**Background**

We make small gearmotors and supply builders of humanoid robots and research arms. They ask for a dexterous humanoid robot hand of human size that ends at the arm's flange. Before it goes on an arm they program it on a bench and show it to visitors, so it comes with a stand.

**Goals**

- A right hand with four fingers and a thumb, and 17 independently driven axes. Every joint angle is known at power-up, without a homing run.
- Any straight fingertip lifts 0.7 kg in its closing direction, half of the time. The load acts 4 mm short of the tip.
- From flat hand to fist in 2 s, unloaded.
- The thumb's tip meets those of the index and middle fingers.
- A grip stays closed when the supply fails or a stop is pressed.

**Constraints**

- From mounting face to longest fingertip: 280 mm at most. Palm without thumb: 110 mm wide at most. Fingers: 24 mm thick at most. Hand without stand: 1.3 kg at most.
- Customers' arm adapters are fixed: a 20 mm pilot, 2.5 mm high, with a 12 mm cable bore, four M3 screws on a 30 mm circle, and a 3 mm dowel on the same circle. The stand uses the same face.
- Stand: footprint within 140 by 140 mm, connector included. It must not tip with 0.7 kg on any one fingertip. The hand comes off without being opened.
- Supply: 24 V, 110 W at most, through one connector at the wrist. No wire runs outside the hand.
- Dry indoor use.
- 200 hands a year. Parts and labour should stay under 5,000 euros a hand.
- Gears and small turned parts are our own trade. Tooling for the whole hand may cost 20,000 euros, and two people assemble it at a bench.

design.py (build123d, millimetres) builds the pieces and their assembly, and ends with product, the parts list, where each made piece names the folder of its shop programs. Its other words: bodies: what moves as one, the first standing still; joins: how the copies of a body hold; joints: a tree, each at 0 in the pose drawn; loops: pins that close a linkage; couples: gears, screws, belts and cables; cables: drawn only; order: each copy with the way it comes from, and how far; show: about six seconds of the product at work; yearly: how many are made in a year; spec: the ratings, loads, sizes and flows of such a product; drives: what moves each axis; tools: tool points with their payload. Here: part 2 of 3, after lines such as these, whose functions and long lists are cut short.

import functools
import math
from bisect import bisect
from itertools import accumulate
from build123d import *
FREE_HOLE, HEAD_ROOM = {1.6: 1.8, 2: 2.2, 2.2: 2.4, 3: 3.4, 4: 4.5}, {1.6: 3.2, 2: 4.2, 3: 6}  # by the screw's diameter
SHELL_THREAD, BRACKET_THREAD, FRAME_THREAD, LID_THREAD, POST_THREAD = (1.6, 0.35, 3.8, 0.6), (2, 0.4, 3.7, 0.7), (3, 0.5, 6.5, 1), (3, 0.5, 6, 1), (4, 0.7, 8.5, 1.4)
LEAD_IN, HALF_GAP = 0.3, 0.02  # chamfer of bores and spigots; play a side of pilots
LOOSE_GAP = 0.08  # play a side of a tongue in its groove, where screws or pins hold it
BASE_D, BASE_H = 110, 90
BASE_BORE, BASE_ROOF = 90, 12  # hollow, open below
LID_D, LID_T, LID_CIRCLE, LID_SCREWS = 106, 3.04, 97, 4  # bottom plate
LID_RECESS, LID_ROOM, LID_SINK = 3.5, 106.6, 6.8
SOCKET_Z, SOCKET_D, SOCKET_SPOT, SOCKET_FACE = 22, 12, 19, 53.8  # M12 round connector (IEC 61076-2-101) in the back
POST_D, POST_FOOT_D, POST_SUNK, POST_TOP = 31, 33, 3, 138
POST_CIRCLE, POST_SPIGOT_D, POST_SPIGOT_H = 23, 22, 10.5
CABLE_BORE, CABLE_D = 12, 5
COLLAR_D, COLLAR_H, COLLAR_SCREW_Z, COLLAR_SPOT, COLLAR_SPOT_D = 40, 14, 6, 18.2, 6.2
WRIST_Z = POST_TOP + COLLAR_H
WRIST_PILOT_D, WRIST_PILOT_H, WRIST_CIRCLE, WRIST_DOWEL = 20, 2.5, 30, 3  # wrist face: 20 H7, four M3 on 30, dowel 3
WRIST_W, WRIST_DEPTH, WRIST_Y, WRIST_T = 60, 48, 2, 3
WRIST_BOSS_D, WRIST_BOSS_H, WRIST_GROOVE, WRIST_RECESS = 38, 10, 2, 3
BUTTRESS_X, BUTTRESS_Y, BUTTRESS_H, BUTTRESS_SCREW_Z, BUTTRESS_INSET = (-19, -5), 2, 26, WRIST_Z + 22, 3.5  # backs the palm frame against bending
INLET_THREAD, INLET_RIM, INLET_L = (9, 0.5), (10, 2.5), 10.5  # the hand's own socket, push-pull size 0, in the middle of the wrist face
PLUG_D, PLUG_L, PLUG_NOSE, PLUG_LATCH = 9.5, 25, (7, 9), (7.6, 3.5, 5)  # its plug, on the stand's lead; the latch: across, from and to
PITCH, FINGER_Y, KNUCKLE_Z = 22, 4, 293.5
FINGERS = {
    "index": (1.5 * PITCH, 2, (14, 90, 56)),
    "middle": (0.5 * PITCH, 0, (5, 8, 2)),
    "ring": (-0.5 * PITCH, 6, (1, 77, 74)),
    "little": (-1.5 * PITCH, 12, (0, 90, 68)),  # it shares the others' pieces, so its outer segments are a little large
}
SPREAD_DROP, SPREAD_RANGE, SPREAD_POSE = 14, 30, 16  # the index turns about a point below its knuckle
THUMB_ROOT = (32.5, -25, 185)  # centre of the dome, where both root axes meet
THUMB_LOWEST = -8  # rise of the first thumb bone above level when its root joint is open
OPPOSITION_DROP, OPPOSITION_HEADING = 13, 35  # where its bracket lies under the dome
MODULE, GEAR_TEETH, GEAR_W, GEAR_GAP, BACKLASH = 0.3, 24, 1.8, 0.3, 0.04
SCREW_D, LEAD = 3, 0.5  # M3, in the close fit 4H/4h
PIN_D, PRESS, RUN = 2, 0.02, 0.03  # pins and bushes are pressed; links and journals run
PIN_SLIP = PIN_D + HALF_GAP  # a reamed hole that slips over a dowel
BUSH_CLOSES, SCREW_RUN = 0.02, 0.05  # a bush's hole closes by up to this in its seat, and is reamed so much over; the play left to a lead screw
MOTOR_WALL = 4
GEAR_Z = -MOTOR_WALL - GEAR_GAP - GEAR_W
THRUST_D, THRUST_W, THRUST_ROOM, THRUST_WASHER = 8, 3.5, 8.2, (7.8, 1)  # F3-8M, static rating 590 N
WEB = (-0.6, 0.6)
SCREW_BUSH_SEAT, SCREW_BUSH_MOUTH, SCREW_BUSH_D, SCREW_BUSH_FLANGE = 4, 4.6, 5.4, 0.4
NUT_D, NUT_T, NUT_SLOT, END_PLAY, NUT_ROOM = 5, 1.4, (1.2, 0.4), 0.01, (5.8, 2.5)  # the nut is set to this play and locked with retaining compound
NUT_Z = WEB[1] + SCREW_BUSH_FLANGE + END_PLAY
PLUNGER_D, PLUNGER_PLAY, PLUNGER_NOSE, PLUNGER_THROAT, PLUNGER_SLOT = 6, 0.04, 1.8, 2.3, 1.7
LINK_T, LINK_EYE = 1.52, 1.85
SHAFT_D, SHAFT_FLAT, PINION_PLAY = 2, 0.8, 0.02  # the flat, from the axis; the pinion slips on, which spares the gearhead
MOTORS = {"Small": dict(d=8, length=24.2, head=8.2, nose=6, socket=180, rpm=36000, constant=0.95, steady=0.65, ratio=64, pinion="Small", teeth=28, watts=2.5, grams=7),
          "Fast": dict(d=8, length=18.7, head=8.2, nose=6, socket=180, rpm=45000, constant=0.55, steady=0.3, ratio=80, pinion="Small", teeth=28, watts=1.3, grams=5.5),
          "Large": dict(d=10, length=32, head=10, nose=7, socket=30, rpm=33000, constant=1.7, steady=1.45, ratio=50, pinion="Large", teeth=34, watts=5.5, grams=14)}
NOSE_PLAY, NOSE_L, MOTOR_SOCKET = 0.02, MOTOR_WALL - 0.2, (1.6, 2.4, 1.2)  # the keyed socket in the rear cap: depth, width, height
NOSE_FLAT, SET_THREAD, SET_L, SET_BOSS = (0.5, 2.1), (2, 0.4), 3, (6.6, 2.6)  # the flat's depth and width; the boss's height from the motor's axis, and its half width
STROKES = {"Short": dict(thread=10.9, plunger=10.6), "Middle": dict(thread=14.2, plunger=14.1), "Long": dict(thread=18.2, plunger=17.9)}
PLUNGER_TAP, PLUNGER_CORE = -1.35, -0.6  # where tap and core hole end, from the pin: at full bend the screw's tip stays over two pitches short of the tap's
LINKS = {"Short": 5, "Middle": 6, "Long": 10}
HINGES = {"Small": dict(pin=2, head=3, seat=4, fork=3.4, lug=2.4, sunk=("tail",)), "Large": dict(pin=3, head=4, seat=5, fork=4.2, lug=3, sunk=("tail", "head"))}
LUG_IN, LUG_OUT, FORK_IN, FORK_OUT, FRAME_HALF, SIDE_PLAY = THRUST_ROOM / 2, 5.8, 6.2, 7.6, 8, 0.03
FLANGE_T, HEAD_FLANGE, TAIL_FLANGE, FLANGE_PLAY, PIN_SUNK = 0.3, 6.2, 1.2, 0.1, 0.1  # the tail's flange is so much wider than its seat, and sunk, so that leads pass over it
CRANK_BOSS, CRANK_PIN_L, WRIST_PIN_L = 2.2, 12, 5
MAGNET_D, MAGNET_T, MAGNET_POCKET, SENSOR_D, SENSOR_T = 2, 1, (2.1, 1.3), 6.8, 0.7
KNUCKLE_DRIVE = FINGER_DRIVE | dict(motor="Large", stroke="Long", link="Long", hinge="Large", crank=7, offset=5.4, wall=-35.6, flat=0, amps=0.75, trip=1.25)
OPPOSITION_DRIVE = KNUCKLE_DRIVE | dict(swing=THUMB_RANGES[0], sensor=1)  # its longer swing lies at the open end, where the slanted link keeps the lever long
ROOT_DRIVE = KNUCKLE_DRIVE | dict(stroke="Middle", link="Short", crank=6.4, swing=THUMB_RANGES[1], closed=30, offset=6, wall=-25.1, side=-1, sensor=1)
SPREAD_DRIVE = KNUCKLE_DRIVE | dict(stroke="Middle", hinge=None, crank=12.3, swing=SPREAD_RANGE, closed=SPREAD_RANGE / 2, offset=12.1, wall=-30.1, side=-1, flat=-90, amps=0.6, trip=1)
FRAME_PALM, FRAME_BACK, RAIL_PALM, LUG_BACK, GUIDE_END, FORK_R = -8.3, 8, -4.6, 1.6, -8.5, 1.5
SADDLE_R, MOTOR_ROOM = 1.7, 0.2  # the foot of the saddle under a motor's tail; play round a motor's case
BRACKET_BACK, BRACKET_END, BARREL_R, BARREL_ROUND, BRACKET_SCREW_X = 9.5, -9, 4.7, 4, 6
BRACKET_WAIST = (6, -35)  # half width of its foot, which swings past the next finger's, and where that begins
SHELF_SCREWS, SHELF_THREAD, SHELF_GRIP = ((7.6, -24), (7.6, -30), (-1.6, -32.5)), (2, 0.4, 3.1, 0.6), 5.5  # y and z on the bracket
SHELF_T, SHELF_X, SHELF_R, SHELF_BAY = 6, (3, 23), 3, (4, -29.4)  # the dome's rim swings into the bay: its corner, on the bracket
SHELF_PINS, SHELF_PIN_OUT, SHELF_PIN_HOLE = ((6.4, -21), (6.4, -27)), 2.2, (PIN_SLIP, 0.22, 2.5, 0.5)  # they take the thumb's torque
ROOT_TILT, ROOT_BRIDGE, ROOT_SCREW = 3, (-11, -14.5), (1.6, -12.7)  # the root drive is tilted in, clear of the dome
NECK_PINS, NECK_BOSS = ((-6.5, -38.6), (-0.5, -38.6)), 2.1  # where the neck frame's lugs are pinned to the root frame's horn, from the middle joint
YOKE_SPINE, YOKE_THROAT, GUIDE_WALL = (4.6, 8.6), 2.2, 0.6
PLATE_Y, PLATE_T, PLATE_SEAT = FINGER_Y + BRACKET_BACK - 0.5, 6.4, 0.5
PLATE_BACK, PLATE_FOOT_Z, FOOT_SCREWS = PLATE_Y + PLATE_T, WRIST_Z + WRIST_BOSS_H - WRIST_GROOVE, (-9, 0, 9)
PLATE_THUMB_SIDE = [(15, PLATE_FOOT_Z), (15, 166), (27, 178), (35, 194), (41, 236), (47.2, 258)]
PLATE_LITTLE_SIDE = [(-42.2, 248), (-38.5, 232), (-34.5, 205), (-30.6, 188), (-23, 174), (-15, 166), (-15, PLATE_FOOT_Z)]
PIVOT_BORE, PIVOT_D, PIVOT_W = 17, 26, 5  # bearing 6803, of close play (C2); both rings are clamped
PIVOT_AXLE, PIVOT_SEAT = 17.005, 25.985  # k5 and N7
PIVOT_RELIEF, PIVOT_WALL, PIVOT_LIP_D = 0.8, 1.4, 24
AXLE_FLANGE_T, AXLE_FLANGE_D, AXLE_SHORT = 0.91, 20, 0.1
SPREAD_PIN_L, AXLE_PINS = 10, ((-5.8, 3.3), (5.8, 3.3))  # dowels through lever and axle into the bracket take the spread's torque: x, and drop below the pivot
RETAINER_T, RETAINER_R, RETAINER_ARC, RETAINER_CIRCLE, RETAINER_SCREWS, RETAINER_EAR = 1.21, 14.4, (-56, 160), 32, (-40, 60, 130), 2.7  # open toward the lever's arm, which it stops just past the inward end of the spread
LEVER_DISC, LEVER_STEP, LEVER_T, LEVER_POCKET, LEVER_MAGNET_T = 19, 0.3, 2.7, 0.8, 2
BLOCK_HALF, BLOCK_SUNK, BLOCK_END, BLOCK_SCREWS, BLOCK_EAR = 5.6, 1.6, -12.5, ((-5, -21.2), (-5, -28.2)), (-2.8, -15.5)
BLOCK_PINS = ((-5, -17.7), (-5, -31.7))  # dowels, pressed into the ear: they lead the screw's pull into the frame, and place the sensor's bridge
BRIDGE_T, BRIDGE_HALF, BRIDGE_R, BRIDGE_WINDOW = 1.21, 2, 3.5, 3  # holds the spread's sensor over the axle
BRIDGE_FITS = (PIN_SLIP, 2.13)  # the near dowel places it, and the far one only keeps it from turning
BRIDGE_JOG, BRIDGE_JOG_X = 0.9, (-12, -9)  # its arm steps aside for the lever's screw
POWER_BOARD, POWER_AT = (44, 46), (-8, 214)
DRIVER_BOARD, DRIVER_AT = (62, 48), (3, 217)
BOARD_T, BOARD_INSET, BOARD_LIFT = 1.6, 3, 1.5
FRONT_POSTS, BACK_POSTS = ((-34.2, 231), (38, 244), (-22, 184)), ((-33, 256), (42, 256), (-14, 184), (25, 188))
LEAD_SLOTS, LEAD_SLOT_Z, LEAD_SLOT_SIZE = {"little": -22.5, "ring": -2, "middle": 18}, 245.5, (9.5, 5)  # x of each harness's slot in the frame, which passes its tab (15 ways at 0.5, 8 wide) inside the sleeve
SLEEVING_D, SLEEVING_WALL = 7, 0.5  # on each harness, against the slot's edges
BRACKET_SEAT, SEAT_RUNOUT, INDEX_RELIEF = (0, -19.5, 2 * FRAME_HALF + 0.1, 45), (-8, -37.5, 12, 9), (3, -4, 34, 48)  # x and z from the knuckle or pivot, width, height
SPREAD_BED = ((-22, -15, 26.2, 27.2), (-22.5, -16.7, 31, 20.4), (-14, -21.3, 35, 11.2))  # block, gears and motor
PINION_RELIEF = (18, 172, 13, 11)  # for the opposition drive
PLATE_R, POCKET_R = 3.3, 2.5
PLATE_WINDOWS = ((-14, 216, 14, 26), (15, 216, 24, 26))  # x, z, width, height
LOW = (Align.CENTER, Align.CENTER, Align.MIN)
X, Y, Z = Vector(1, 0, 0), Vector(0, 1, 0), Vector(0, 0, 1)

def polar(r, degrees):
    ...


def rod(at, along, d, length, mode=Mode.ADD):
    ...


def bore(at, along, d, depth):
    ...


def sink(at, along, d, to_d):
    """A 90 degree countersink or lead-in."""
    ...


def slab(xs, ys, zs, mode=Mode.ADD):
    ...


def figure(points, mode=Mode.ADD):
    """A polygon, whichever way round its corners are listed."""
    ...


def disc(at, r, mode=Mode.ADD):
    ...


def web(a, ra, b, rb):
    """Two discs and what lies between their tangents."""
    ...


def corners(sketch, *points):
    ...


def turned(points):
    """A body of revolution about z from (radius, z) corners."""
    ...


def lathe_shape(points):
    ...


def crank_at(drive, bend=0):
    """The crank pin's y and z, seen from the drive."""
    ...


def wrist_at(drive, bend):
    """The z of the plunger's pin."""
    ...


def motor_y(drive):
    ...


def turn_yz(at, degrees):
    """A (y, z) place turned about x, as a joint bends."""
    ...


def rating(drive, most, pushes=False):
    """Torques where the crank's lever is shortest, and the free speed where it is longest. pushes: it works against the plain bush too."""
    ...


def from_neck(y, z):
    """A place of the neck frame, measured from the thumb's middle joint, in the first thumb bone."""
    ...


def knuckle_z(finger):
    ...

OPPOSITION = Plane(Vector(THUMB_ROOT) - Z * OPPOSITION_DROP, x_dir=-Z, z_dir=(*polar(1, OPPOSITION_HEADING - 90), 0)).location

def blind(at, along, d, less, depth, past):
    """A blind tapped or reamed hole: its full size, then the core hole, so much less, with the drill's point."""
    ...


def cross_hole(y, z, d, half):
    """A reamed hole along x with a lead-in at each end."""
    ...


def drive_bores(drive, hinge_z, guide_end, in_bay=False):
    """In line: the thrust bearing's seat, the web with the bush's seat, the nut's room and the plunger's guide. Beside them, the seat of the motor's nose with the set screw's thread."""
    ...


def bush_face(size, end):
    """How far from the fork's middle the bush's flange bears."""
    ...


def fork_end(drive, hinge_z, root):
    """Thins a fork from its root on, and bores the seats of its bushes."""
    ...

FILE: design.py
def make_knuckle_bracket():
    drive, (waist, foot) = KNUCKLE_DRIVE, BRACKET_WAIST
    face, fork, barrel = drive["wall"] - MOTOR_WALL, HINGES["Large"]["fork"], -drive["offset"] - BARREL_R
    with BuildPart() as bracket:
        slab((-BARREL_R, BARREL_R), (barrel, 0), (face, BRACKET_END))
        fillet(bracket.edges().filter_by(Axis.Z).group_by(Axis.Y)[0], BARREL_ROUND)
        slab((-FRAME_HALF, FRAME_HALF), (-fork, BRACKET_BACK), (foot, BRACKET_END))
        slab((-waist, waist), (-fork, BRACKET_BACK), (face, foot))
        with BuildSketch(Plane.YZ):
            figure([(-fork, BRACKET_END), (fork, BRACKET_END), (fork, 0), (-fork, 0)])
            Circle(fork)
        extrude(amount=FRAME_HALF, both=True)
        slab((-FORK_IN, FORK_IN), (-12, 12), (BRACKET_END, 10), Mode.SUBTRACT)
        drive_bores(drive, 0, BRACKET_END)
        bore((0, motor_y(drive), drive["wall"]), Z, MOTORS["Large"]["d"] + MOTOR_ROOM, BRACKET_END - drive["wall"])
        fork_end(drive, 0, BRACKET_END)
        for way in (1, -1):
            blind((way * BRACKET_SCREW_X, BRACKET_BACK, -SPREAD_DROP), -Y, *BRACKET_THREAD)
        for x, drop in AXLE_PINS:
            blind((x, BRACKET_BACK, -SPREAD_DROP - drop), -Y, *SHELF_PIN_HOLE)
        for at in SHELF_SCREWS:
            blind((-FRAME_HALF, *at), X, *SHELF_THREAD)
        for at in SHELF_PINS:
            blind((-FRAME_HALF, *at), X, *SHELF_PIN_HOLE)
    return bracket.part


def to_root(y, z):
    """A place of the neck frame, in the root frame."""
    y, z = turn_yz(from_neck(y, z), ROOT_TILT)
    return y, -z


HORN_PINS = [to_root(*at) for at in NECK_PINS]


def make_root_frame():
    drive = ROOT_DRIVE
    wall, fork, y = drive["wall"], HINGES["Large"]["fork"], -drive["offset"]
    face, outer, inner, top = wall - MOTOR_WALL, y - PLUNGER_D / 2 - GUIDE_WALL, y + PLUNGER_D / 2 + GUIDE_WALL, motor_y(drive) - BARREL_R
    with BuildPart() as frame:
        with BuildSketch(Plane.YZ):
            figure([(-fork, ROOT_BRIDGE[1]), (fork, ROOT_BRIDGE[1]), (fork, 0), (-fork, 0)])
            Circle(fork)
        extrude(amount=FRAME_HALF, both=True)
        slab((-FORK_IN, FORK_IN), (-12, 12), (ROOT_BRIDGE[0], 10), Mode.SUBTRACT)
        slab((-FORK_IN, FORK_IN), (-fork, inner), (ROOT_BRIDGE[0], GUIDE_END))
        with BuildSketch(Plane.YZ):
            figure([(top, face), (y + BARREL_R, face), (y + BARREL_R, ROOT_BRIDGE[0]), (inner, ROOT_BRIDGE[0]), (inner, GUIDE_END), (outer, GUIDE_END), (outer, wall), (top, wall)])
        extrude(amount=BARREL_R, both=True)
        slab((0, SET_BOSS[0]), (motor_y(drive) - SET_BOSS[1], motor_y(drive) + SET_BOSS[1]), (face, wall))
        with BuildSketch(Plane.YZ):  # the horn stands between the neck frame's lugs, behind its gears
            web(HORN_PINS[0], NECK_BOSS, HORN_PINS[1], NECK_BOSS)
            figure([(y, HORN_PINS[0][1]), (y, ROOT_BRIDGE[0]), (fork, ROOT_BRIDGE[0]), (fork, ROOT_BRIDGE[0] - 1.5), (HORN_PINS[1][0] + 0.8 * NECK_BOSS, HORN_PINS[1][1] + 0.6 * NECK_BOSS), HORN_PINS[1], HORN_PINS[0]])
        extrude(amount=LUG_IN - LOOSE_GAP, both=True)
        drive_bores(drive, 0, GUIDE_END)
        fork_end(drive, 0, GUIDE_END)
        for at in HORN_PINS:
            cross_hole(*at, PIN_D - PRESS, LUG_IN - LOOSE_GAP)
        blind((FRAME_HALF, *ROOT_SCREW), -X, *SHELL_THREAD)
    return frame.part


YOKE_ROOT_CRANK = polar(ROOT_DRIVE["crank"], 90 + THUMB_LOWEST - ROOT_TILT + ROOT_DRIVE["swing"] - ROOT_DRIVE["closed"])
YOKE_SWING_CRANK = polar(OPPOSITION_DRIVE["crank"], OPPOSITION_HEADING - 90 + OPPOSITION_DRIVE["swing"] - OPPOSITION_DRIVE["closed"])


def make_thumb_yoke():
    """Joins the two crossed root hinges: x along the bending pin, z along the opposition pin."""
    hub, (near, far) = HINGES["Large"]["lug"], YOKE_SPINE
    top, bottom = -OPPOSITION_DROP + LUG_OUT, -OPPOSITION_DROP - LUG_OUT
    with BuildPart() as yoke:
        with BuildSketch(Plane.YZ):
            web((0, 0), hub, YOKE_ROOT_CRANK, CRANK_BOSS)
            web((0, 0), hub, (far - 2, -2.6), 2)
            figure([(0, -hub), (near, -4.6), (near, bottom), (far, bottom), (far, -2.6), (0, 0)])
        extrude(amount=LUG_OUT, both=True)
        slab((-LUG_IN, LUG_IN), (-12, 12), (YOKE_THROAT, 12), Mode.SUBTRACT)
        with BuildSketch(Plane.XY.offset(bottom), Plane.XY.offset(top - LUG_OUT + LUG_IN)):
            web((0, 0), hub, YOKE_SWING_CRANK, CRANK_BOSS)
            figure([(-hub * 0.9, -hub * 0.43), YOKE_SWING_CRANK, (YOKE_SWING_CRANK[0] + 0.8, YOKE_SWING_CRANK[1] + 2), (LUG_OUT, near), (-LUG_OUT, near)])
        extrude(amount=LUG_OUT - LUG_IN)
        cross_hole(0, 0, HINGES["Large"]["pin"], LUG_OUT)
        cross_hole(*YOKE_ROOT_CRANK, PIN_D - PRESS, LUG_OUT)
        for at, d in (((0, 0), HINGES["Large"]["pin"]), (YOKE_SWING_CRANK, PIN_D - PRESS)):
            bore((*at, bottom), Z, d, 2 * LUG_OUT)
            sink((*at, bottom), Z, d + 2 * LEAD_IN, d - 0.2)
    return yoke.part


SHELF_Z = THUMB_ROOT[2] - OPPOSITION_DROP + FRAME_HALF
SHELF_HOLES, SHELF_DOWELS, SHELF_CORNERS = ([tuple((OPPOSITION * Pos(0, *at)).position)[:2] for at in places] for places in (
    SHELF_SCREWS, SHELF_PINS, ((SHELF_SCREWS[-1][0] - SHELF_R, SHELF_BAY[1]), SHELF_BAY, (SHELF_BAY[0], SHELF_PINS[0][1]))))
SHELF_BOLTS = [(SHELF_X[0] + 4.5, SHELF_Z + SHELF_T / 2), (SHELF_X[1] - 4.5, SHELF_Z + SHELF_T / 2)]
SHORT_GRIP = 4.9  # what an M2 x 8 passes through


def make_thumb_shelf():
    (x0, y0), tip = SHELF_HOLES[0], SHELF_DOWELS[0]
    with BuildPart() as shelf:
        with BuildSketch(Plane.XY.offset(SHELF_Z)) as outline:
            web((x0, y0), SHELF_R, tip, SHELF_PINS[0][0] - SHELF_BAY[0])
            figure([(SHELF_X[0], PLATE_Y), (SHELF_X[0], PLATE_Y - 6), *SHELF_CORNERS, tip, (x0, y0), (x0 + 2.8, y0 + 1), (SHELF_X[1], PLATE_Y)])
            fillet(corners(outline, SHELF_CORNERS[1]), POCKET_R)
        extrude(amount=SHELF_T)
        for at in SHELF_HOLES:
            bore((*at, SHELF_Z), Z, FREE_HOLE[2], SHELF_T)
            bore((*at, SHELF_Z + SHELF_GRIP), Z, HEAD_ROOM[2], SHELF_T)
        for at in SHELF_DOWELS:
            bore((*at, SHELF_Z), Z, PIN_D - PRESS, SHELF_T)
        for x, z in SHELF_BOLTS:
            blind((x, PLATE_Y, z), -Y, *FRAME_THREAD)
    return shelf.part


PIVOT = (FINGERS["index"][0], knuckle_z("index") - SPREAD_DROP)
LEVER_FRONT = FINGER_Y + BRACKET_BACK
PIVOT_Y = LEVER_FRONT + AXLE_FLANGE_T
LEVER_BACK = PIVOT_Y + PIVOT_W + LEVER_STEP + LEVER_T
SPREAD_Y = PLATE_BACK - BLOCK_SUNK + BLOCK_HALF
SPREAD = Plane((PIVOT[0], SPREAD_Y, PIVOT[1]), x_dir=Y, z_dir=X).location
BRIDGE_Y = PLATE_BACK - BLOCK_SUNK + SHORT_GRIP
SPREAD_SENSOR_Y = BRIDGE_Y + BRIDGE_T
BRIDGE_HOLES, BRIDGE_PINS = ([(z, -y) for y, z in places] for places in (BLOCK_SCREWS, BLOCK_PINS))
RETAINER_HOLES = [polar(RETAINER_CIRCLE / 2, turn) for turn in RETAINER_SCREWS]


def make_spread_block():
    drive = SPREAD_DRIVE
    face, y = drive["wall"] - MOTOR_WALL, -drive["offset"]
    outer, inner, top = y - PLUNGER_D / 2 - GUIDE_WALL, y + PLUNGER_D / 2 + 1, motor_y(drive) - SET_BOSS[0]
    with BuildPart() as block:
        with BuildSketch(Plane.YZ):
            figure([(top, face), (y + BARREL_R, face), (y + BARREL_R, drive["wall"]), (inner, drive["wall"] + 2), (inner, BLOCK_END), (outer, BLOCK_END), (outer, drive["wall"]), (top, drive["wall"])])
        extrude(amount=BLOCK_HALF, both=True)
        slab((-BLOCK_HALF, SHORT_GRIP - BLOCK_HALF), (inner, BLOCK_EAR[0]), (face, BLOCK_EAR[1]))
        drive_bores(drive, 0, BLOCK_END)
        for y, z in BLOCK_SCREWS:
            bore((-10, y, z), X, FREE_HOLE[2], 20)
        for y, z in BLOCK_PINS:
            bore((-10, y, z), X, PIN_D - PRESS, 20)
            sink((-BLOCK_HALF, y, z), X, PIN_D + 2 * LEAD_IN, PIN_D - 0.2)
    return block.part


def make_pivot_axle():
    """Its flange lies on the back of the index's bracket, z = 0. It ends short of the lever, so that the screws clamp the bearing's inner ring between the two."""
    r, end = PIVOT_AXLE / 2, AXLE_FLANGE_T + PIVOT_W - AXLE_SHORT
    with BuildPart() as axle:
        turned([(0, 0), (AXLE_FLANGE_D / 2, 0), (AXLE_FLANGE_D / 2, AXLE_FLANGE_T), (r, AXLE_FLANGE_T), (r, end - LEAD_IN), (r - LEAD_IN, end), (0, end)])
        for way in (1, -1):
            bore((way * BRACKET_SCREW_X, 0, 0), Z, FREE_HOLE[2], end)
        for at in AXLE_PINS:
            bore((*at, 0), Z, PIN_D - PRESS, end)
            sink((*at, 0), Z, PIN_D + 2 * LEAD_IN, PIN_D - 0.2)
    return axle.part


def make_spread_lever():
    """The index finger's crank, on the axle's dowels; z along the axle, from the bracket to the back."""
    shoulder, top, crank = PIVOT_Y + PIVOT_W - LEVER_FRONT, LEVER_BACK - LEVER_FRONT, (0, SPREAD_DRIVE["crank"])
    with BuildPart() as lever:
        rod((0, 0, shoulder), Z, LEVER_DISC, top - shoulder)
        with BuildSketch(Plane.XY.offset(shoulder + LEVER_STEP)):
            web((0, 0), LEVER_DISC / 2, crank, CRANK_BOSS)
        extrude(amount=LEVER_T)
        bore((*crank, 0), Z, PIN_D - PRESS, 20)
        bore((0, 0, top), -Z, MAGNET_POCKET[0], LEVER_POCKET)
        for way in (1, -1):
            bore((way * BRACKET_SCREW_X, 0, 0), Z, FREE_HOLE[2], 20)
        for at in AXLE_PINS:
            bore((*at, 0), Z, PIN_SLIP, 20)
    return lever.part


def make_pivot_retainer():
    """Clamps the bearing's outer ring against the frame's lip; z = 0 on the side of the screws' heads."""
    start, end = RETAINER_ARC
    with BuildPart() as retainer:
        with BuildSketch():
            with BuildLine():
                rim, lip = (CenterArc((0, 0), r, start, end - start) for r in (RETAINER_R, PIVOT_LIP_D / 2))
                Line(rim @ 0, lip @ 0)
                Line(rim @ 1, lip @ 1)
            make_face()
            with Locations(*RETAINER_HOLES):
                Circle(RETAINER_EAR)
        extrude(amount=RETAINER_T)
        for at in RETAINER_HOLES:
            bore((*at, 0), Z, FREE_HOLE[1.6], RETAINER_T)
            sink((*at, 0), Z, HEAD_ROOM[1.6], FREE_HOLE[1.6])
    return retainer.part


def make_sensor_bridge():
    """Lies on the spread block's ear and reaches between the lever's screws to the axle, its origin."""
    (x, y), (near, far) = BRIDGE_PINS[-1], BRIDGE_JOG_X
    top, bottom = ([(x, edge), (near, edge), (far, edge + BRIDGE_JOG), (end, edge + BRIDGE_JOG), (end, 0)] for edge, end in ((y + BRIDGE_HALF, BRIDGE_R), (y - BRIDGE_HALF, -BRIDGE_R)))
    with BuildPart() as bridge:
        with BuildSketch() as outline:
            figure(top + bottom[::-1])
            fillet(corners(outline, top[-2]), BRIDGE_R)
            disc((0, 0), BRIDGE_R)
            disc((x, y), BRIDGE_HALF)
            disc((0, 0), BRIDGE_WINDOW / 2, Mode.SUBTRACT)
            for at in BRIDGE_HOLES:
                disc(at, FREE_HOLE[2] / 2, Mode.SUBTRACT)
            for at, d in zip(BRIDGE_PINS, BRIDGE_FITS):
                disc(at, d / 2, Mode.SUBTRACT)
        extrude(amount=BRIDGE_T)
    return bridge.part


def board_holes(size, at=(0, 0)):
    return [(at[0] + i * (size[0] / 2 - BOARD_INSET), at[1] + k * (size[1] / 2 - BOARD_INSET)) for i in (-1, 1) for k in (-1, 1)]


FIXED_FINGERS = ("middle", "ring", "little")
BRACKET_BOLTS = [(FINGERS[f][0] + way * BRACKET_SCREW_X, knuckle_z(f) - SPREAD_DROP) for f in FIXED_FINGERS for way in (-1, 1)]
BLOCK_BOLTS, BLOCK_DOWELS = ([(PIVOT[0] + z, PIVOT[1] + y) for y, z in places] for places in (BLOCK_SCREWS, BLOCK_PINS))
RETAINER_BOLTS = [(PIVOT[0] + x, PIVOT[1] + z) for x, z in RETAINER_HOLES]
BUTTRESS_BOLTS = [(BUTTRESS_X[0] + BUTTRESS_INSET, BUTTRESS_SCREW_Z), (BUTTRESS_X[1] - BUTTRESS_INSET, BUTTRESS_SCREW_Z)]
FOOT_GRIP = 4.5  # what an M3 x 10 passes through
PLATE_TAPS = [*board_holes(POWER_BOARD, POWER_AT), *board_holes(DRIVER_BOARD, DRIVER_AT), *BACK_POSTS, *BLOCK_BOLTS]


def pocket(origin, x, z, width, height, r=POCKET_R):
    with Locations((origin[0] + x, origin[1] + z)):
        RectangleRounded(width, height, r)


def make_palm_frame():
    at_y = lambda y: Plane.XZ.offset(-y)
    top = {f: knuckle_z(f) + BRACKET_END for f in FIXED_FINGERS}
    with BuildPart() as plate:
        with BuildSketch(at_y(PLATE_BACK)) as outline:
            steps = [(PIVOT[0], top["middle"]), (1, top["middle"]), (-1, top["ring"]), (1 - PITCH, top["ring"]), (-1 - PITCH, top["little"]), (PLATE_LITTLE_SIDE[0][0], top["little"])]
            figure([*PLATE_THUMB_SIDE, (PLATE_THUMB_SIDE[-1][0], PIVOT[1]), *steps, *PLATE_LITTLE_SIDE])
            disc(PIVOT, PIVOT_D / 2 + PIVOT_WALL)
            for at in RETAINER_BOLTS:
                web(PIVOT, PIVOT_D / 2, at, RETAINER_EAR)
            fillet(corners(outline, steps[2], steps[4], PLATE_THUMB_SIDE[1], PLATE_LITTLE_SIDE[-2], (PIVOT[0] - PIVOT_D / 2, top["middle"])), PLATE_R)
            with Locations(*((x, LEAD_SLOT_Z) for x in LEAD_SLOTS.values())):
                SlotOverall(*LEAD_SLOT_SIZE, mode=Mode.SUBTRACT)
            for x, z, w, h in PLATE_WINDOWS:
                with Locations((x, z)):
                    RectangleRounded(w, h, PLATE_R, mode=Mode.SUBTRACT)
        extrude(amount=PLATE_T)
        for size, at, y in ((POWER_BOARD, POWER_AT, PLATE_Y + BOARD_LIFT), (DRIVER_BOARD, DRIVER_AT, PLATE_BACK)):  # the boards rest on their corners
            with BuildSketch(at_y(y)):
                with Locations(at):
                    RectangleRounded(size[0] + 1, size[1] - 4 * BOARD_INSET + 1, POCKET_R)
                    RectangleRounded(size[0] - 4 * BOARD_INSET, size[1] + 1, POCKET_R)
            extrude(amount=BOARD_LIFT, mode=Mode.SUBTRACT)
        with BuildSketch(at_y(PLATE_Y + BOARD_LIFT)):
            pocket((0, 0), *PINION_RELIEF)
        extrude(amount=BOARD_LIFT, mode=Mode.SUBTRACT)
        with BuildSketch(at_y(PLATE_Y + PLATE_SEAT)):  # seats that line the brackets up
            for f in FIXED_FINGERS:
                pocket((FINGERS[f][0], knuckle_z(f)), *BRACKET_SEAT)
            pocket((FINGERS["little"][0], knuckle_z("little")), *SEAT_RUNOUT)
        extrude(amount=PLATE_SEAT, mode=Mode.SUBTRACT)
        with BuildSketch(at_y(PLATE_Y + PIVOT_RELIEF)):  # the index swings here
            pocket(PIVOT, *INDEX_RELIEF, PLATE_R)
        extrude(amount=PIVOT_RELIEF, mode=Mode.SUBTRACT)
        with BuildSketch(at_y(PLATE_BACK)):  # bed of the spread drive
            for room in SPREAD_BED:
                pocket(PIVOT, *room)
        extrude(amount=BLOCK_SUNK, mode=Mode.SUBTRACT)
        bore((PIVOT[0], PIVOT_Y, PIVOT[1]), Y, PIVOT_SEAT, PIVOT_W)
        sink((PIVOT[0], PLATE_BACK, PIVOT[1]), -Y, PIVOT_D + 2 * LEAD_IN, PIVOT_D - 0.2)
        bore((PIVOT[0], PLATE_Y, PIVOT[1]), Y, PIVOT_LIP_D, PLATE_T)
        for places, d in ((PLATE_TAPS, 2), (BRACKET_BOLTS, FREE_HOLE[2]), (FRONT_POSTS, FREE_HOLE[2.2]), (SHELF_BOLTS + BUTTRESS_BOLTS, FREE_HOLE[3]), (RETAINER_BOLTS, 1.6), (BLOCK_DOWELS, PIN_SLIP)):
            for x, z in places:
                bore((x, PLATE_Y, z), Y, d, PLATE_T)
        for x, z in BRACKET_BOLTS:
            bore((x, LEVER_FRONT + SHORT_GRIP, z), Y, HEAD_ROOM[2], PLATE_T)
        for x, z in BUTTRESS_BOLTS:
            bore((x, PLATE_Y + FOOT_GRIP, z), Y, HEAD_ROOM[3], PLATE_T)
        for x in FOOT_SCREWS:
            blind((x, PLATE_Y + PLATE_T / 2, PLATE_FOOT_Z), Z, *FRAME_THREAD)
    return plate.part


# ================================================================ wrist and stand
WRIST_BOLTS = [polar(WRIST_CIRCLE / 2, 45 + 90 * k) for k in range(4)]
WRIST_PIN = (0, -WRIST_CIRCLE / 2)
POST_BOLTS = [polar(POST_CIRCLE / 2, 90 + 120 * k) for k in range(3)]
LID_BOLTS = [polar(LID_CIRCLE / 2, 45 + 360 / LID_SCREWS * k) for k in range(LID_SCREWS)]
RADIAL = [Vector(*polar(1, 90 * k), 0) for k in range(4)]
COLLAR_GRIP, DOWEL_SUNK = 10.5, 4


def make_wrist_plate():
    with BuildPart() as wrist:
        with BuildSketch():
            with Locations((0, WRIST_Y)):
                Ellipse(WRIST_W / 2, WRIST_DEPTH / 2)
        extrude(amount=WRIST_T)
        with BuildSketch() as boss:
            Circle(WRIST_BOSS_D / 2)
            with Locations((0, 12)):
                RectangleRounded(30, 19, 3)
            figure([(BUTTRESS_X[0], 0), (0, 0), (0, PLATE_Y), (BUTTRESS_X[0], PLATE_Y)])
            fillet(corners(boss, (-15, PLATE_Y)), POCKET_R)
        extrude(amount=WRIST_BOSS_H)
        slab(BUTTRESS_X, (BUTTRESS_Y, PLATE_Y), (0, BUTTRESS_H))
        slab((-30, 30), (PLATE_Y, PLATE_BACK + 2 * LOOSE_GAP), (WRIST_BOSS_H - WRIST_GROOVE, 20), Mode.SUBTRACT)
        bore((0, 0, 0), Z, INLET_THREAD[0], 20)
        bore((0, 0, 0), Z, WRIST_PILOT_D, WRIST_RECESS)
        sink((0, 0, 0), Z, WRIST_PILOT_D + 2 * LEAD_IN, WRIST_PILOT_D - 0.2)
        bore((*WRIST_PIN, 0), Z, WRIST_DOWEL, 20)
        for at in WRIST_BOLTS:
            blind((*at, 0), Z, *FRAME_THREAD)
        for x, z in BUTTRESS_BOLTS:
            blind((x, PLATE_Y, z - WRIST_Z), -Y, *FRAME_THREAD)
        for x in FOOT_SCREWS:
            bore((x, PLATE_Y + PLATE_T / 2, 0), Z, FREE_HOLE[3], 20)
            bore((x, PLATE_Y + PLATE_T / 2, 0), Z, HEAD_ROOM[3], WRIST_BOSS_H - WRIST_GROOVE - FOOT_GRIP)
    return wrist.part


def make_collar():
    r, pilot, socket = COLLAR_D / 2, WRIST_PILOT_D / 2 - HALF_GAP, POST_SPIGOT_D / 2
    with BuildPart() as collar:
        turned([(socket + LEAD_IN, 0), (r - 0.5, 0), (r, 0.5), (r, COLLAR_H), (pilot, COLLAR_H), (pilot, COLLAR_H + WRIST_PILOT_H - LEAD_IN), (pilot - LEAD_IN, COLLAR_H + WRIST_PILOT_H),
                (CABLE_BORE / 2, COLLAR_H + WRIST_PILOT_H), (CABLE_BORE / 2, POST_SPIGOT_H + 0.5), (socket, POST_SPIGOT_H + 0.5), (socket, LEAD_IN)])
        for at in WRIST_BOLTS:
            bore((*at, 0), Z, FREE_HOLE[3], 20)
            bore((*at, 0), Z, HEAD_ROOM[3], COLLAR_H - COLLAR_GRIP)
        bore((*WRIST_PIN, COLLAR_H), -Z, WRIST_DOWEL - PRESS, DOWEL_SUNK)
        bore((*WRIST_PIN, 0), Z, WRIST_DOWEL - 0.2, COLLAR_H)
        for way in RADIAL:
            bore(way * r + Z * COLLAR_SCREW_Z, -way, FREE_HOLE[3], r - socket + 1)
            bore(way * COLLAR_SPOT + Z * COLLAR_SCREW_Z, way, COLLAR_SPOT_D, 5)
    return collar.part


POST_Z = BASE_H - POST_SUNK

def make_post():
    r, foot, spigot, top = POST_D / 2, POST_FOOT_D / 2 - HALF_GAP, POST_SPIGOT_D / 2 - HALF_GAP, POST_TOP - POST_Z
    with BuildPart() as post:
        with BuildSketch(Plane.XZ) as half:
            figure([(CABLE_BORE / 2, 0), (foot - LEAD_IN, 0), (foot, LEAD_IN), (foot, POST_SUNK), (r, POST_SUNK), (r, top), (spigot, top), (spigot, top + POST_SPIGOT_H - 0.5), (spigot - 0.5, top + POST_SPIGOT_H), (CABLE_BORE / 2, top + POST_SPIGOT_H)])
            fillet(corners(half, (r, POST_SUNK)), 0.9)
        revolve(axis=Axis.Z)
        for at in POST_BOLTS:
            blind((*at, 0), Z, *POST_THREAD)
        for way in RADIAL:
            bore(way * (spigot + 1) + Z * (top + COLLAR_SCREW_Z), -way, 3, spigot - 3)
    return post.part


def make_base():
    r, seat, under = BASE_D / 2, POST_FOOT_D / 2, BASE_H - BASE_ROOF
    with BuildPart() as base:
        turned([(LID_ROOM / 2, 0), (r - 0.5, 0), (r, 0.5), (r, BASE_H - 0.4), (r - 0.4, BASE_H), (seat + LEAD_IN, BASE_H), (seat, BASE_H - LEAD_IN), (seat, POST_Z), (CABLE_BORE / 2, POST_Z),
                (CABLE_BORE / 2, under), (BASE_BORE / 2, under), (BASE_BORE / 2, LID_RECESS), (LID_ROOM / 2, LID_RECESS)])
        for at in POST_BOLTS:
            bore((*at, under), Z, FREE_HOLE[4], BASE_ROOF)
        for at in LID_BOLTS:
            blind((*at, LID_RECESS), Z, *LID_THREAD)
        bore((0, BASE_BORE / 2 - 2, SOCKET_Z), Y, SOCKET_D, 20)
        bore((0, SOCKET_FACE, SOCKET_Z), Y, SOCKET_SPOT, 5)
    return base.part


def make_bottom_plate():
    with BuildPart() as lid:
        Cylinder(LID_D / 2, LID_T, align=LOW)
        for at in LID_BOLTS:
            bore((*at, 0), Z, FREE_HOLE[3], LID_T)
            sink((*at, 0), Z, LID_SINK, FREE_HOLE[3])
    return lid.part


# ================================================================ screws, gears, plungers and links
def gear_outline(teeth):
    """Involute teeth of 20 degrees, one of them on +x."""
    pitch = MODULE * teeth / 2
    base, root, tip = pitch * math.cos(math.radians(20)), pitch - 1.25 * MODULE, pitch + MODULE
    involute = lambda r: math.sqrt(max(r * r / base**2 - 1, 0)) - math.acos(min(base / r, 1))
    half = lambda r: math.degrees((math.pi * MODULE / 2 - BACKLASH) / 2 / pitch + involute(pitch) - involute(r))
    with BuildSketch() as outline:
        with BuildLine():
            for k in range(teeth):
                turn = 360 * k / teeth
                rise, fall = ([polar(r, turn + way * half(r)) for r in (root, pitch, tip)] for way in (-1, 1))
                ThreePointArc(*rise)
                Line(rise[2], fall[2])
                ThreePointArc(*fall[::-1])
                Line(fall[0], polar(root, turn + 360 / teeth - half(root)))
        make_face()
    return outline.sketch


SHOULDER_D, JOURNAL_D, JOURNAL_END, THRUST_Z = 5, 3.005, -2, WEB[0] - THRUST_W  # k5 in the bearing's washer


def lead_screw(stroke):
    tip, teeth = STROKES[stroke]["thread"], gear_outline(GEAR_TEETH)
    with BuildPart() as screw:
        turned([(0, GEAR_Z), (SHOULDER_D / 2, GEAR_Z), (SHOULDER_D / 2, THRUST_Z), (JOURNAL_D / 2, THRUST_Z), (JOURNAL_D / 2, JOURNAL_END), (SCREW_D / 2, JOURNAL_END + 0.1), (SCREW_D / 2, tip - 0.35), (SCREW_D / 2 - 0.35, tip), (0, tip)])
        extrude(Pos(0, 0, GEAR_Z) * teeth, GEAR_W, dir=Z)
    return screw.part


def bush_sizes(size, end):
    """Hole, seat, flange, the flange's thickness, and the length under it."""
    if size == "Screw":
        return SCREW_D + SCREW_RUN + BUSH_CLOSES, SCREW_BUSH_SEAT, SCREW_BUSH_D, SCREW_BUSH_FLANGE, WEB[1] - WEB[0] - 0.1
    hinge, face = HINGES[size], bush_face(size, end)
    hole, flange, top = (hinge["head"], HEAD_FLANGE, FORK_OUT + FLANGE_T) if end == "head" else (hinge["pin"], hinge["seat"] + TAIL_FLANGE, FORK_OUT)
    return hole + BUSH_CLOSES, hinge["seat"], flange, top - face, face - LUG_OUT - SIDE_PLAY


BUSH_NOSE, BUSH_MOUTH = 0.2, 0.1  # chamfers: one leads it into its seat and the lugs past it, the other the pin


def bush(size, end=None):
    """z = 0 under its flange. Hole and outside have these sizes before it is pressed in."""
    hole, seat, flange, thick, length = bush_sizes(size, end)
    r, out = hole / 2, (seat + PRESS) / 2
    return lathe_shape([(r + BUSH_MOUTH, -length), (out - BUSH_NOSE, -length), (out, BUSH_NOSE - length), (out, 0), (flange / 2, 0), (flange / 2, thick), (r, thick), (r, BUSH_MOUTH - length)])


def pin_profile(size):
    """Diameters and z from tail to head: journal, shank that is pressed into both lugs, and the head, whose shoulder stops on the lug."""
    tail, shank, head = HINGES[size]["pin"] - RUN, HINGES[size]["pin"] + PRESS, HINGES[size]["head"] - RUN
    low, high = PIN_SUNK - FORK_OUT, FORK_OUT + FLANGE_T - PIN_SUNK
    return [(tail - 2 * BUSH_NOSE, low), (tail, low + BUSH_NOSE), (tail, LEAD_IN - LUG_OUT - 0.2), (shank, LEAD_IN - LUG_OUT), (shank, LUG_OUT), (head - 2 * BUSH_MOUTH, LUG_OUT), (head, LUG_OUT + BUSH_MOUTH), (head, high)]


def hinge_pin(size):
    profile = pin_profile(size)
    with BuildPart() as pin:
        turned([(0, profile[0][1]), *((d / 2, z) for d, z in profile), (0, profile[-1][1])])
        bore((0, 0, profile[-1][1]), -Z, *MAGNET_POCKET)
    return pin.part


def make_screw_nut():
    with BuildPart() as nut:
        Cylinder(NUT_D / 2, NUT_T, align=LOW)
        bore((0, 0, 0), Z, SCREW_D, NUT_T)
        slab((-NUT_SLOT[0] / 2, NUT_SLOT[0] / 2), (-5, 5), (NUT_T - NUT_SLOT[1], NUT_T), Mode.SUBTRACT)  # for a hollow driver that reaches down the guide
    return nut.part


def pinion(motor):
    teeth, flat = gear_outline(MOTORS[motor]["teeth"]), SHAFT_FLAT + PINION_PLAY / 2
    with BuildPart() as wheel:
        extrude(teeth, GEAR_W, dir=Z)
        with BuildSketch():
            Circle((SHAFT_D + PINION_PLAY) / 2)
            figure([(flat, -2), (2, -2), (2, 2), (flat, 2)], Mode.SUBTRACT)
        extrude(amount=GEAR_W, mode=Mode.SUBTRACT)
        sink((0, 0, GEAR_W), -Z, SHAFT_D + 2 * LEAD_IN, SHAFT_FLAT)
    return wheel.part


def plunger(stroke):
    r, tail = (PLUNGER_D - PLUNGER_PLAY) / 2, -STROKES[stroke]["plunger"]
    with BuildPart() as nut:
        turned([(0, PLUNGER_NOSE), (r - 0.7, PLUNGER_NOSE), (r, PLUNGER_NOSE - 0.7), (r, tail + LEAD_IN), (r - LEAD_IN, tail), (SCREW_D / 2, tail), (SCREW_D / 2, PLUNGER_TAP),
                ((SCREW_D - LEAD) / 2, PLUNGER_TAP), ((SCREW_D - LEAD) / 2, PLUNGER_CORE), (0, PLUNGER_CORE)])
        slab((-PLUNGER_SLOT / 2, PLUNGER_SLOT / 2), (-5, 5), (-PLUNGER_THROAT, 5), Mode.SUBTRACT)
        bore((-5, 0, 0), X, PIN_D - PRESS, 10)
    return nut.part


def link(size):
    with BuildPart() as bar:
        with BuildSketch():
            with Locations((LINKS[size] / 2, 0)):
                SlotCenterToCenter(LINKS[size], 2 * LINK_EYE)
        extrude(amount=LINK_T)
        for x in (0, LINKS[size]):
            bore((x, 0, 0), Z, PIN_D + RUN, LINK_T)
    return bar.part


def make_short_screw():
    return lead_screw("Short")


def make_middle_screw():
    return lead_screw("Middle")


def make_long_screw():
    return lead_screw("Long")


def make_small_pinion():
    return pinion("Small")


def make_large_pinion():
    return pinion("Large")


def make_short_plunger():
    return plunger("Short")


def make_middle_plunger():
    return plunger("Middle")


def make_long_plunger():
    return plunger("Long")


def make_short_link():
    return link("Short")


def make_middle_link():
    return link("Middle")


def make_long_link():
    return link("Long")


def make_screw_bush():
    return bush("Screw")


def make_small_head_bush():
    return bush("Small", "head")


def make_small_tail_bush():
    return bush("Small", "tail")


def make_large_head_bush():
    return bush("Large", "head")


def make_large_tail_bush():
    return bush("Large", "tail")


def make_small_hinge_pin():
    return hinge_pin("Small")


def make_large_hinge_pin():
    return hinge_pin("Large")


def bare_board(size):
    with BuildPart() as board:
        with BuildSketch():
            RectangleRounded(*size, 2)
            for at in board_holes(size):
                disc(at, FREE_HOLE[2] / 2, Mode.SUBTRACT)
        extrude(amount=BOARD_T)
    return board.part


def make_power_board():
    return bare_board(POWER_BOARD)


def make_driver_board():
    return bare_board(DRIVER_BOARD)


# ================================================================ bought parts
def ring(inside, outside, z0, z1):
    return lathe_shape([(inside / 2, z0), (outside / 2, z0), (outside / 2, z1), (inside / 2, z1)])


def button(d, thick):
    return lathe_shape([(0, 0), (d / 2, 0), (d / 2, thick), (0, thick)])


def gearmotor(size):
    """Coreless motor and planetary gearhead in one case; z = 0 on its shoulder, the flat of its nose toward +x."""
    m, (deep, wide, high) = MOTORS[size], MOTOR_SOCKET
    r, nose, seam, end, hole = m["d"] / 2, (m["nose"] - NOSE_PLAY) / 2, m["head"], m["length"], SHAFT_D / 2 + 0.02
    with BuildPart() as case:
        turned([(hole, -NOSE_L), (nose - LEAD_IN, -NOSE_L), (nose, LEAD_IN - NOSE_L), (nose, 0), (r, 0), (r, seam - 0.2), (r - 0.2, seam), (r, seam + 0.2), (r, end - 0.3), (r - 0.3, end), (0, end),
                (0, 1.55), (hole + 1, 1.55), (hole + 1, 0.45), (hole, 0.45)])
        slab((m["nose"] / 2 - NOSE_FLAT[0], r), (-r, r), (-(MOTOR_WALL + NOSE_FLAT[1]) / 2, -(MOTOR_WALL - NOSE_FLAT[1]) / 2), Mode.SUBTRACT)
        with Locations(Rot(0, 0, m["socket"])):
            slab((r - deep, r), (-wide / 2, wide / 2), (end - high - 0.6, end - 0.6), Mode.SUBTRACT)
    return case.part


def motor_shaft():
    """The gearhead's output with its planet carrier."""
    r = SHAFT_D / 2
    with BuildPart() as shaft:
        turned([(0, GEAR_Z), (r, GEAR_Z), (r, 0.5), (r + 1, 0.5), (r + 1, 1.5), (0, 1.5)])
        slab((SHAFT_FLAT, 2), (-2, 2), (GEAR_Z, GEAR_Z + GEAR_W), Mode.SUBTRACT)
    return shaft.part


def angle_sensor():
    """Its rim centres it on the flange of the head's bush; z = 0 on the fork. Its zero is taught with the hand laid flat."""
    rim, top = HEAD_FLANGE / 2 + HALF_GAP, FLANGE_T + SENSOR_T
    return lathe_shape([(0, FLANGE_T), (rim, FLANGE_T), (rim, 0), (SENSOR_D / 2, 0), (SENSOR_D / 2, top), (0, top)])


def lead_sleeve():
    """Silicone sleeving, squeezed to the shape of its slot."""
    width, height = (size + 2 * PRESS for size in LEAD_SLOT_SIZE)
    with BuildPart() as sleeve:
        with BuildSketch():
            SlotOverall(width, height)
            SlotOverall(width - 2 * SLEEVING_WALL, height - 2 * SLEEVING_WALL, mode=Mode.SUBTRACT)
        extrude(amount=PLATE_T - PLATE_SEAT)
    return sleeve.part


def dowel(d, length):
    r, c = d / 2, d / 10
    return lathe_shape([(0, 0), (r - c, 0), (r, c), (r, length - c), (r - c, length), (0, length)])


def keyed(points, z, across, depth):
    with BuildPart() as screw:
        turned(points)
        with BuildSketch(Plane.XY.offset(z)):
            RegularPolygon(across / 2, 6, major_radius=False)
        extrude(amount=-depth, mode=Mode.SUBTRACT)
    return screw.part


def cap_screw(d, length):
    head, key = {2: (3.8, 1.5), 3: (5.5, 2.5), 4: (7, 3)}[d]
    return keyed([(0, -length), (d / 2, -length), (d / 2, 0), (head / 2, 0), (head / 2, d), (0, d)], d, key, 0.55 * d)


def sunk_screw(d, length, head, key):
    return keyed([(0, -length), (d / 2, -length), (d / 2, (d - head) / 2), (head / 2, 0), (0, 0)], 0, key, 0.4 * d)


def set_screw():
    r, c = SET_THREAD[0] / 2, 0.6 * SET_THREAD[1]
    return keyed([(0, -SET_L), (r - c, -SET_L), (r, c - SET_L), (r, 0), (0, 0)], 0, 0.9, 1.2)


def cross_screw(length):
    """ISO 7046 M1.6, countersunk."""
    with BuildPart() as screw:
        turned([(0, -length), (0.8, -length), (0.8, -0.7), (1.5, 0), (0, 0)])
        for half_x, half_y in ((0.8, 0.2), (0.2, 0.8)):
            slab((-half_x, half_x), (-half_y, half_y), (-0.6, 0), Mode.SUBTRACT)
    return screw.part


def button_screw(length):
    return keyed([(0, -length), (1.5, -length), (1.5, 0), (2.85, 0), (2.85, 0.25), (2.5, 0.8), (1.9, 1.3), (1.2, 1.65), (0, 1.65)], 1.65, 2, 1)


def tapping_screw(length):
    return lathe_shape([(0, -length), (0.2, -length), (1.1, 1.8 - length), (1.1, 0), (2.1, 0), (2.1, 1), (1.4, 1.8), (0, 1.8)])


def bus_socket():
    """M12 round panel connector with twelve pins; z = 0 under its flange."""
    with BuildPart() as socket:
        turned([(0, -10), (SOCKET_D / 2, -10), (SOCKET_D / 2, 0), (0, 0)])
        with BuildSketch():
            RegularPolygon(7.5, 6, major_radius=False)
        extrude(amount=3.5)
        rod((0, 0, 3.5), Z, SOCKET_D, 9)
        bore((0, 0, 4.5), Z, 8.4, 9)
        for at in (polar(r, 360 * k / count) for r, count in ((1.1, 3), (2.9, 9)) for k in range(count)):
            rod((*at, 4.5), Z, 0.6, 6)
    return socket.part


def wrist_socket():
    """z = 0 on its rim, which bears on the floor of the wrist's recess."""
    r, (rim, thick), (hole, deep), (latch, start, end), top = INLET_THREAD[0] / 2, INLET_RIM, PLUG_NOSE, PLUG_LATCH, WRIST_BOSS_H - WRIST_RECESS
    inside = [(0, deep), (hole / 2, deep), (hole / 2, end), (latch / 2, end), (latch / 2, start), (hole / 2, start), (hole / 2, 0)]
    return lathe_shape([(rim / 2, -thick), (rim / 2, 0), (r, 0), (r, top), (r - 0.5, top + 0.5), (r - 0.5, INLET_L), (0, INLET_L), *((x, z - thick) for x, z in inside)])


def wrist_plug():
    """z = 0 on the socket's mouth; a pull on its sleeve draws the latch in."""
    r, (nose, deep), (latch, start, end) = PLUG_D / 2, PLUG_NOSE, PLUG_LATCH
    return lathe_shape([(0, -PLUG_L), (r - 1.2, -PLUG_L), (r - 0.6, 6 - PLUG_L), (r, 6.5 - PLUG_L), (r, -0.5), (r - 0.5, 0), (nose / 2, 0), (nose / 2, start), (latch / 2, start), (latch / 2, start + 0.4), (nose / 2, end),
                        (nose / 2, deep - 0.5), (nose / 2 - 0.3, deep - 0.2), (0, deep - 0.2)])


# ================================================================ where every copy stands, and what it does
PLACES, BODIES = {}, {"palm": []}
JOINTS, LOOPS, COUPLES, DRIVES, JOINS, TOOLS, CABLES = [], [], [], [], [], [], []
ALONG_X, AGAINST_X = Rot(0, 90, 0), Rot(0, -90, 0)
FINGERTIP_KG = 0.7


def put(piece, place, on):
    PLACES.setdefault(piece, []).append(place)
    name = f"{piece}-{len(PLACES[piece])}"
    BODIES.setdefault(on, []).append(name)
    return name


def point(place, x=0, y=0, z=0):
    return [round(v, 4) for v in (place * Pos(x, y, z)).position]


def way(place, x=0, y=0, z=0):
    return [round(v, 6) for v in (place * Pos(x, y, z)).position - place.position]


def facing(at, out):
    return Plane(at, z_dir=out).location


def step(names, place, x=0, y=0, z=0):
    """Puts copies in from where (x, y, z) of that place points, and from as far."""
    travel = math.hypot(x, y, z)
    return {"put": names if isinstance(names, list) else [names], "from": way(place, x / travel, y / travel, z / travel), "travel": travel}


def group(name, steps):
    return {"group": name, "steps": steps}


def fit_drive(name, drive, at, bend, most, frame, carrier):
    """Motor, gears, screw, plunger and link on the frame whose hinge is at `at`. Gives the steps that build them and the copies that the joint needs."""
    motor, stroke, y, offset = drive["motor"], drive["stroke"], motor_y(drive), drive["offset"]
    teeth, (crank_y, crank_z), wrist = MOTORS[motor]["teeth"], crank_at(drive, bend), wrist_at(drive, bend)
    rotor, spindle, slide, rod_body = (f"{name} {what}" for what in ("motor", "screw", "plunger", "link"))
    on_motor, on_screw, on_plunger = at * Pos(0, y, drive["wall"]), at * Pos(0, -offset, drive["wall"]), at * Pos(0, -offset, wrist)
    in_mesh, on_case = on_motor * Rot(0, 0, 180 / teeth - 90 * drive["side"]), on_motor * Rot(0, 0, drive["flat"])
    case, shaft = put(f"{motor} gearmotor", on_case, carrier), put(f"{motor} gearmotor shaft", in_mesh, rotor)
    grub = put("Set screw", on_case * Pos(MOTORS[motor]["nose"] / 2 - NOSE_FLAT[0] + SET_L, 0, -MOTOR_WALL / 2) * ALONG_X, carrier)
    wheel = put(f"{MOTORS[motor]['pinion']} pinion", in_mesh * Pos(0, 0, GEAR_Z), rotor)
    screw, lock = put(f"{stroke} screw", on_screw, spindle), put("Screw nut", on_screw * Pos(0, 0, NUT_Z), spindle)
    inner, outer = put("Screw bearing inner", on_screw * Pos(0, 0, THRUST_Z), spindle), put("Screw bearing outer", on_screw * Pos(0, 0, THRUST_Z), carrier)
    sleeve = put("Screw bush", on_screw * Pos(0, 0, WEB[1]), carrier)
    nut, pin = put(f"{stroke} plunger", on_plunger, slide), put("Plunger pin", on_plunger * Pos(-WRIST_PIN_L / 2, 0, 0) * ALONG_X, slide)
    bar = put(f"{drive['link']} link", at * Plane((-LINK_T / 2, -offset, wrist), x_dir=(0, crank_y + offset, crank_z - wrist), z_dir=X).location, rod_body)
    JOINS.extend([[wheel, shaft, "glue"], [lock, screw, "glue"], [inner, screw, "press"], [sleeve, frame, "press"], [pin, nut, "press"]])  # the pinion's flat takes the torque; compound locks the nut
    JOINTS.extend([
        {"name": slide, "type": "slide", "on": carrier, "moves": slide, "at": point(on_plunger), "axis": way(at, z=1)},
        {"name": rod_body, "type": "hinge", "on": slide, "moves": rod_body, "at": point(on_plunger), "axis": way(at, x=1)},
        {"name": spindle, "type": "hinge", "on": carrier, "moves": spindle, "at": point(on_screw), "axis": way(at, z=1)},
        {"name": rotor, "type": "hinge", "on": carrier, "moves": rotor, "at": point(on_motor), "axis": way(at, z=1)},
    ])
    COUPLES.extend([  # the motor turns the screw, which draws the plunger; the couples are listed from the joint back
        {"follows": spindle, "drive": slide, "ratio": -360 / LEAD, "between": [screw, nut]},
        {"follows": rotor, "drive": spindle, "ratio": -GEAR_TEETH / teeth, "between": [wheel, screw]},
    ])
    DRIVES.append({"joint": name, "by": [case, shaft], **rating(drive, most, pushes=drive is SPREAD_DRIVE)})
    steps = [step(sleeve, at, z=45), step([case, shaft], at, z=50), step(grub, on_case, x=8), group(spindle, [{"put": [screw]}, step([inner, outer], at, z=26)]),
             step("@" + spindle, at, z=-45), step(lock, at, z=45), {"put": [wheel], "path": [way(at, z=-GEAR_W - 0.4), way(at, y=14 * drive["side"])]}]
    linked = group(slide, [{"put": [nut]}, step(bar, at, z=8), step(pin, at, x=8)])
    return dict(name=name, drive=drive, at=at, steps=steps, linked=linked, link=rod_body, crank=at * Pos(0, crank_y, crank_z), motor=on_case * Rot(0, 0, MOTORS[motor]["socket"]), carrier=carrier, bend=bend)


def fit_joint(name, drive, at, bend, most, fork, carrier, lugs, pulled, turns_fork=False):
    """A hinge with its drive. fork, lugs: the two frames; carrier, pulled: their bodies. The lugs move, unless turns_fork."""
    joint, size, side = fit_drive(name, drive, at, bend, most, fork, carrier), drive["hinge"], drive["sensor"]
    out, back = (at * turn for turn in (ALONG_X, AGAINST_X)[::side])
    pin, crank = put(f"{size} hinge pin", out, pulled), put("Cross pin", joint["crank"] * Pos(-CRANK_PIN_L / 2, 0, 0) * ALONG_X, pulled)
    head, tail = put(f"{size} head bush", out * Pos(0, 0, bush_face(size, "head")), carrier), put(f"{size} tail bush", back * Pos(0, 0, bush_face(size, "tail")), carrier)
    magnet, sensor = put("Magnet", out * Pos(0, 0, pin_profile(size)[-1][1] - MAGNET_POCKET[1]), pulled), put("Angle sensor", out * Pos(0, 0, FORK_OUT), carrier)
    JOINS.extend([[head, fork, "press"], [tail, fork, "press"], [pin, lugs, "press"], [crank, lugs, "press"], [magnet, pin, "glue"], [sensor, head, "glue"]])
    joint["steps"][:0] = [step(head, out, z=6), step(tail, back, z=6)]
    on, moves = (pulled, carrier) if turns_fork else (carrier, pulled)
    JOINTS.append({"name": name, "type": "hinge", "on": on, "moves": moves, "at": point(at), "axis": way(at, x=-1 if turns_fork else 1), "range": [-bend, most - bend]})
    LOOPS.append({"between": [joint["link"], pulled], "at": point(joint["crank"]), "axis": way(at, x=1)})
    joint["hang"] = [joint["linked"], step("@" + joint["linked"]["group"], at, z=-25), step(crank, at, x=16)]
    joint["pin"] = [step(pin, out, z=20), step(magnet, out, z=6), step(sensor, out, z=6)]
    return joint


def fit_cover(shell, cushion, place, frame, on, screw):
    """A segment's shell, slid on and screwed, and its pad."""
    piece, side, y, z, skin = screw
    cover, soft = put(shell, place, on), put(cushion, place, on)
    bolt = put(piece, place * Pos(side * (skin - 0.2), y, z) * (ALONG_X if side > 0 else AGAINST_X), on)
    sleeve = cushion == "Thumb sleeve"
    JOINS.append([soft, cover, "press"] if sleeve else [soft, frame, "glue"])  # pads: silicone adhesive on the primed metal
    return [step(cover, place, z=50), step(bolt, place, x=10 * side), step(soft, place, z=45) if sleeve else step(soft, place, y=-12)]


def fit_bones(digit, bones, at, fork, carrier):
    """Bones one after the other, each on the fork of the one before. Gives all the joints, and the steps that follow the first one's own."""
    joints, frames = [], []
    for joint_name, bone, drive, bend, most, frame, length, shell, cushion, screw in bones:
        on, place = f"{digit} {bone}", at * Rot(bend, 0, 0)
        lugs = put(frame, place, on)
        joints.append(fit_joint(f"{digit} {joint_name}", drive, at * Rot(drive["lean"], 0, 0), bend, most, fork, carrier, lugs, on))
        frames.append((on, lugs, place, fit_cover(shell, cushion, place, lugs, on, screw)))
        at, fork, carrier = place * Pos(0, 0, length), lugs, on
    TOOLS.append({"on": fork, "at": point(at, z=-4), "payload_kg": FINGERTIP_KG})
    steps = []
    for joint, (on, lugs, place, cover), after in zip(joints, frames, [*joints[1:], None]):
        steps += [group(on, [{"put": [lugs]}, *(after["steps"] if after else []), *joint["hang"]]), step("@" + on, joint["at"], z=35), *joint["pin"], *cover]  # a jig runs the motor, which draws the plunger and the lugs in
    return joints, steps


def bolts(piece, places, out, on="palm"):
    return [put(piece, facing(at, out), on) for at in places]


WORLD = Location()
frame_copy, wrist_copy = put("Palm frame", WORLD, "palm"), put("Wrist plate", Pos(0, 0, WRIST_Z), "palm")
inlet, plug = put("Wrist socket", Pos(0, 0, WRIST_Z + WRIST_RECESS), "palm"), put("Wrist plug", Pos(0, 0, WRIST_Z + WRIST_RECESS - INLET_RIM[1]), "palm")
JOINS.append([plug, inlet, "snap"])
PALM_STEPS = [{"put": [wrist_copy]}, step(inlet, WORLD, z=-15), step(frame_copy, WORLD, z=20),
              step(bolts("Screw M3x10", [(x, PLATE_Y + FOOT_GRIP, z) for x, z in BUTTRESS_BOLTS], Y), WORLD, y=15),
              step(bolts("Screw M3x10", [(x, PLATE_Y + PLATE_T / 2, PLATE_FOOT_Z - FOOT_GRIP) for x in FOOT_SCREWS], -Z), WORLD, z=-20)]

# ---- fingers
FINGER_JOINTS = {}
SPREAD_TURN = Pos(PIVOT[0], 0, PIVOT[1]) * Rot(0, SPREAD_POSE - SPREAD_RANGE / 2, 0) * Pos(-PIVOT[0], 0, -PIVOT[1])
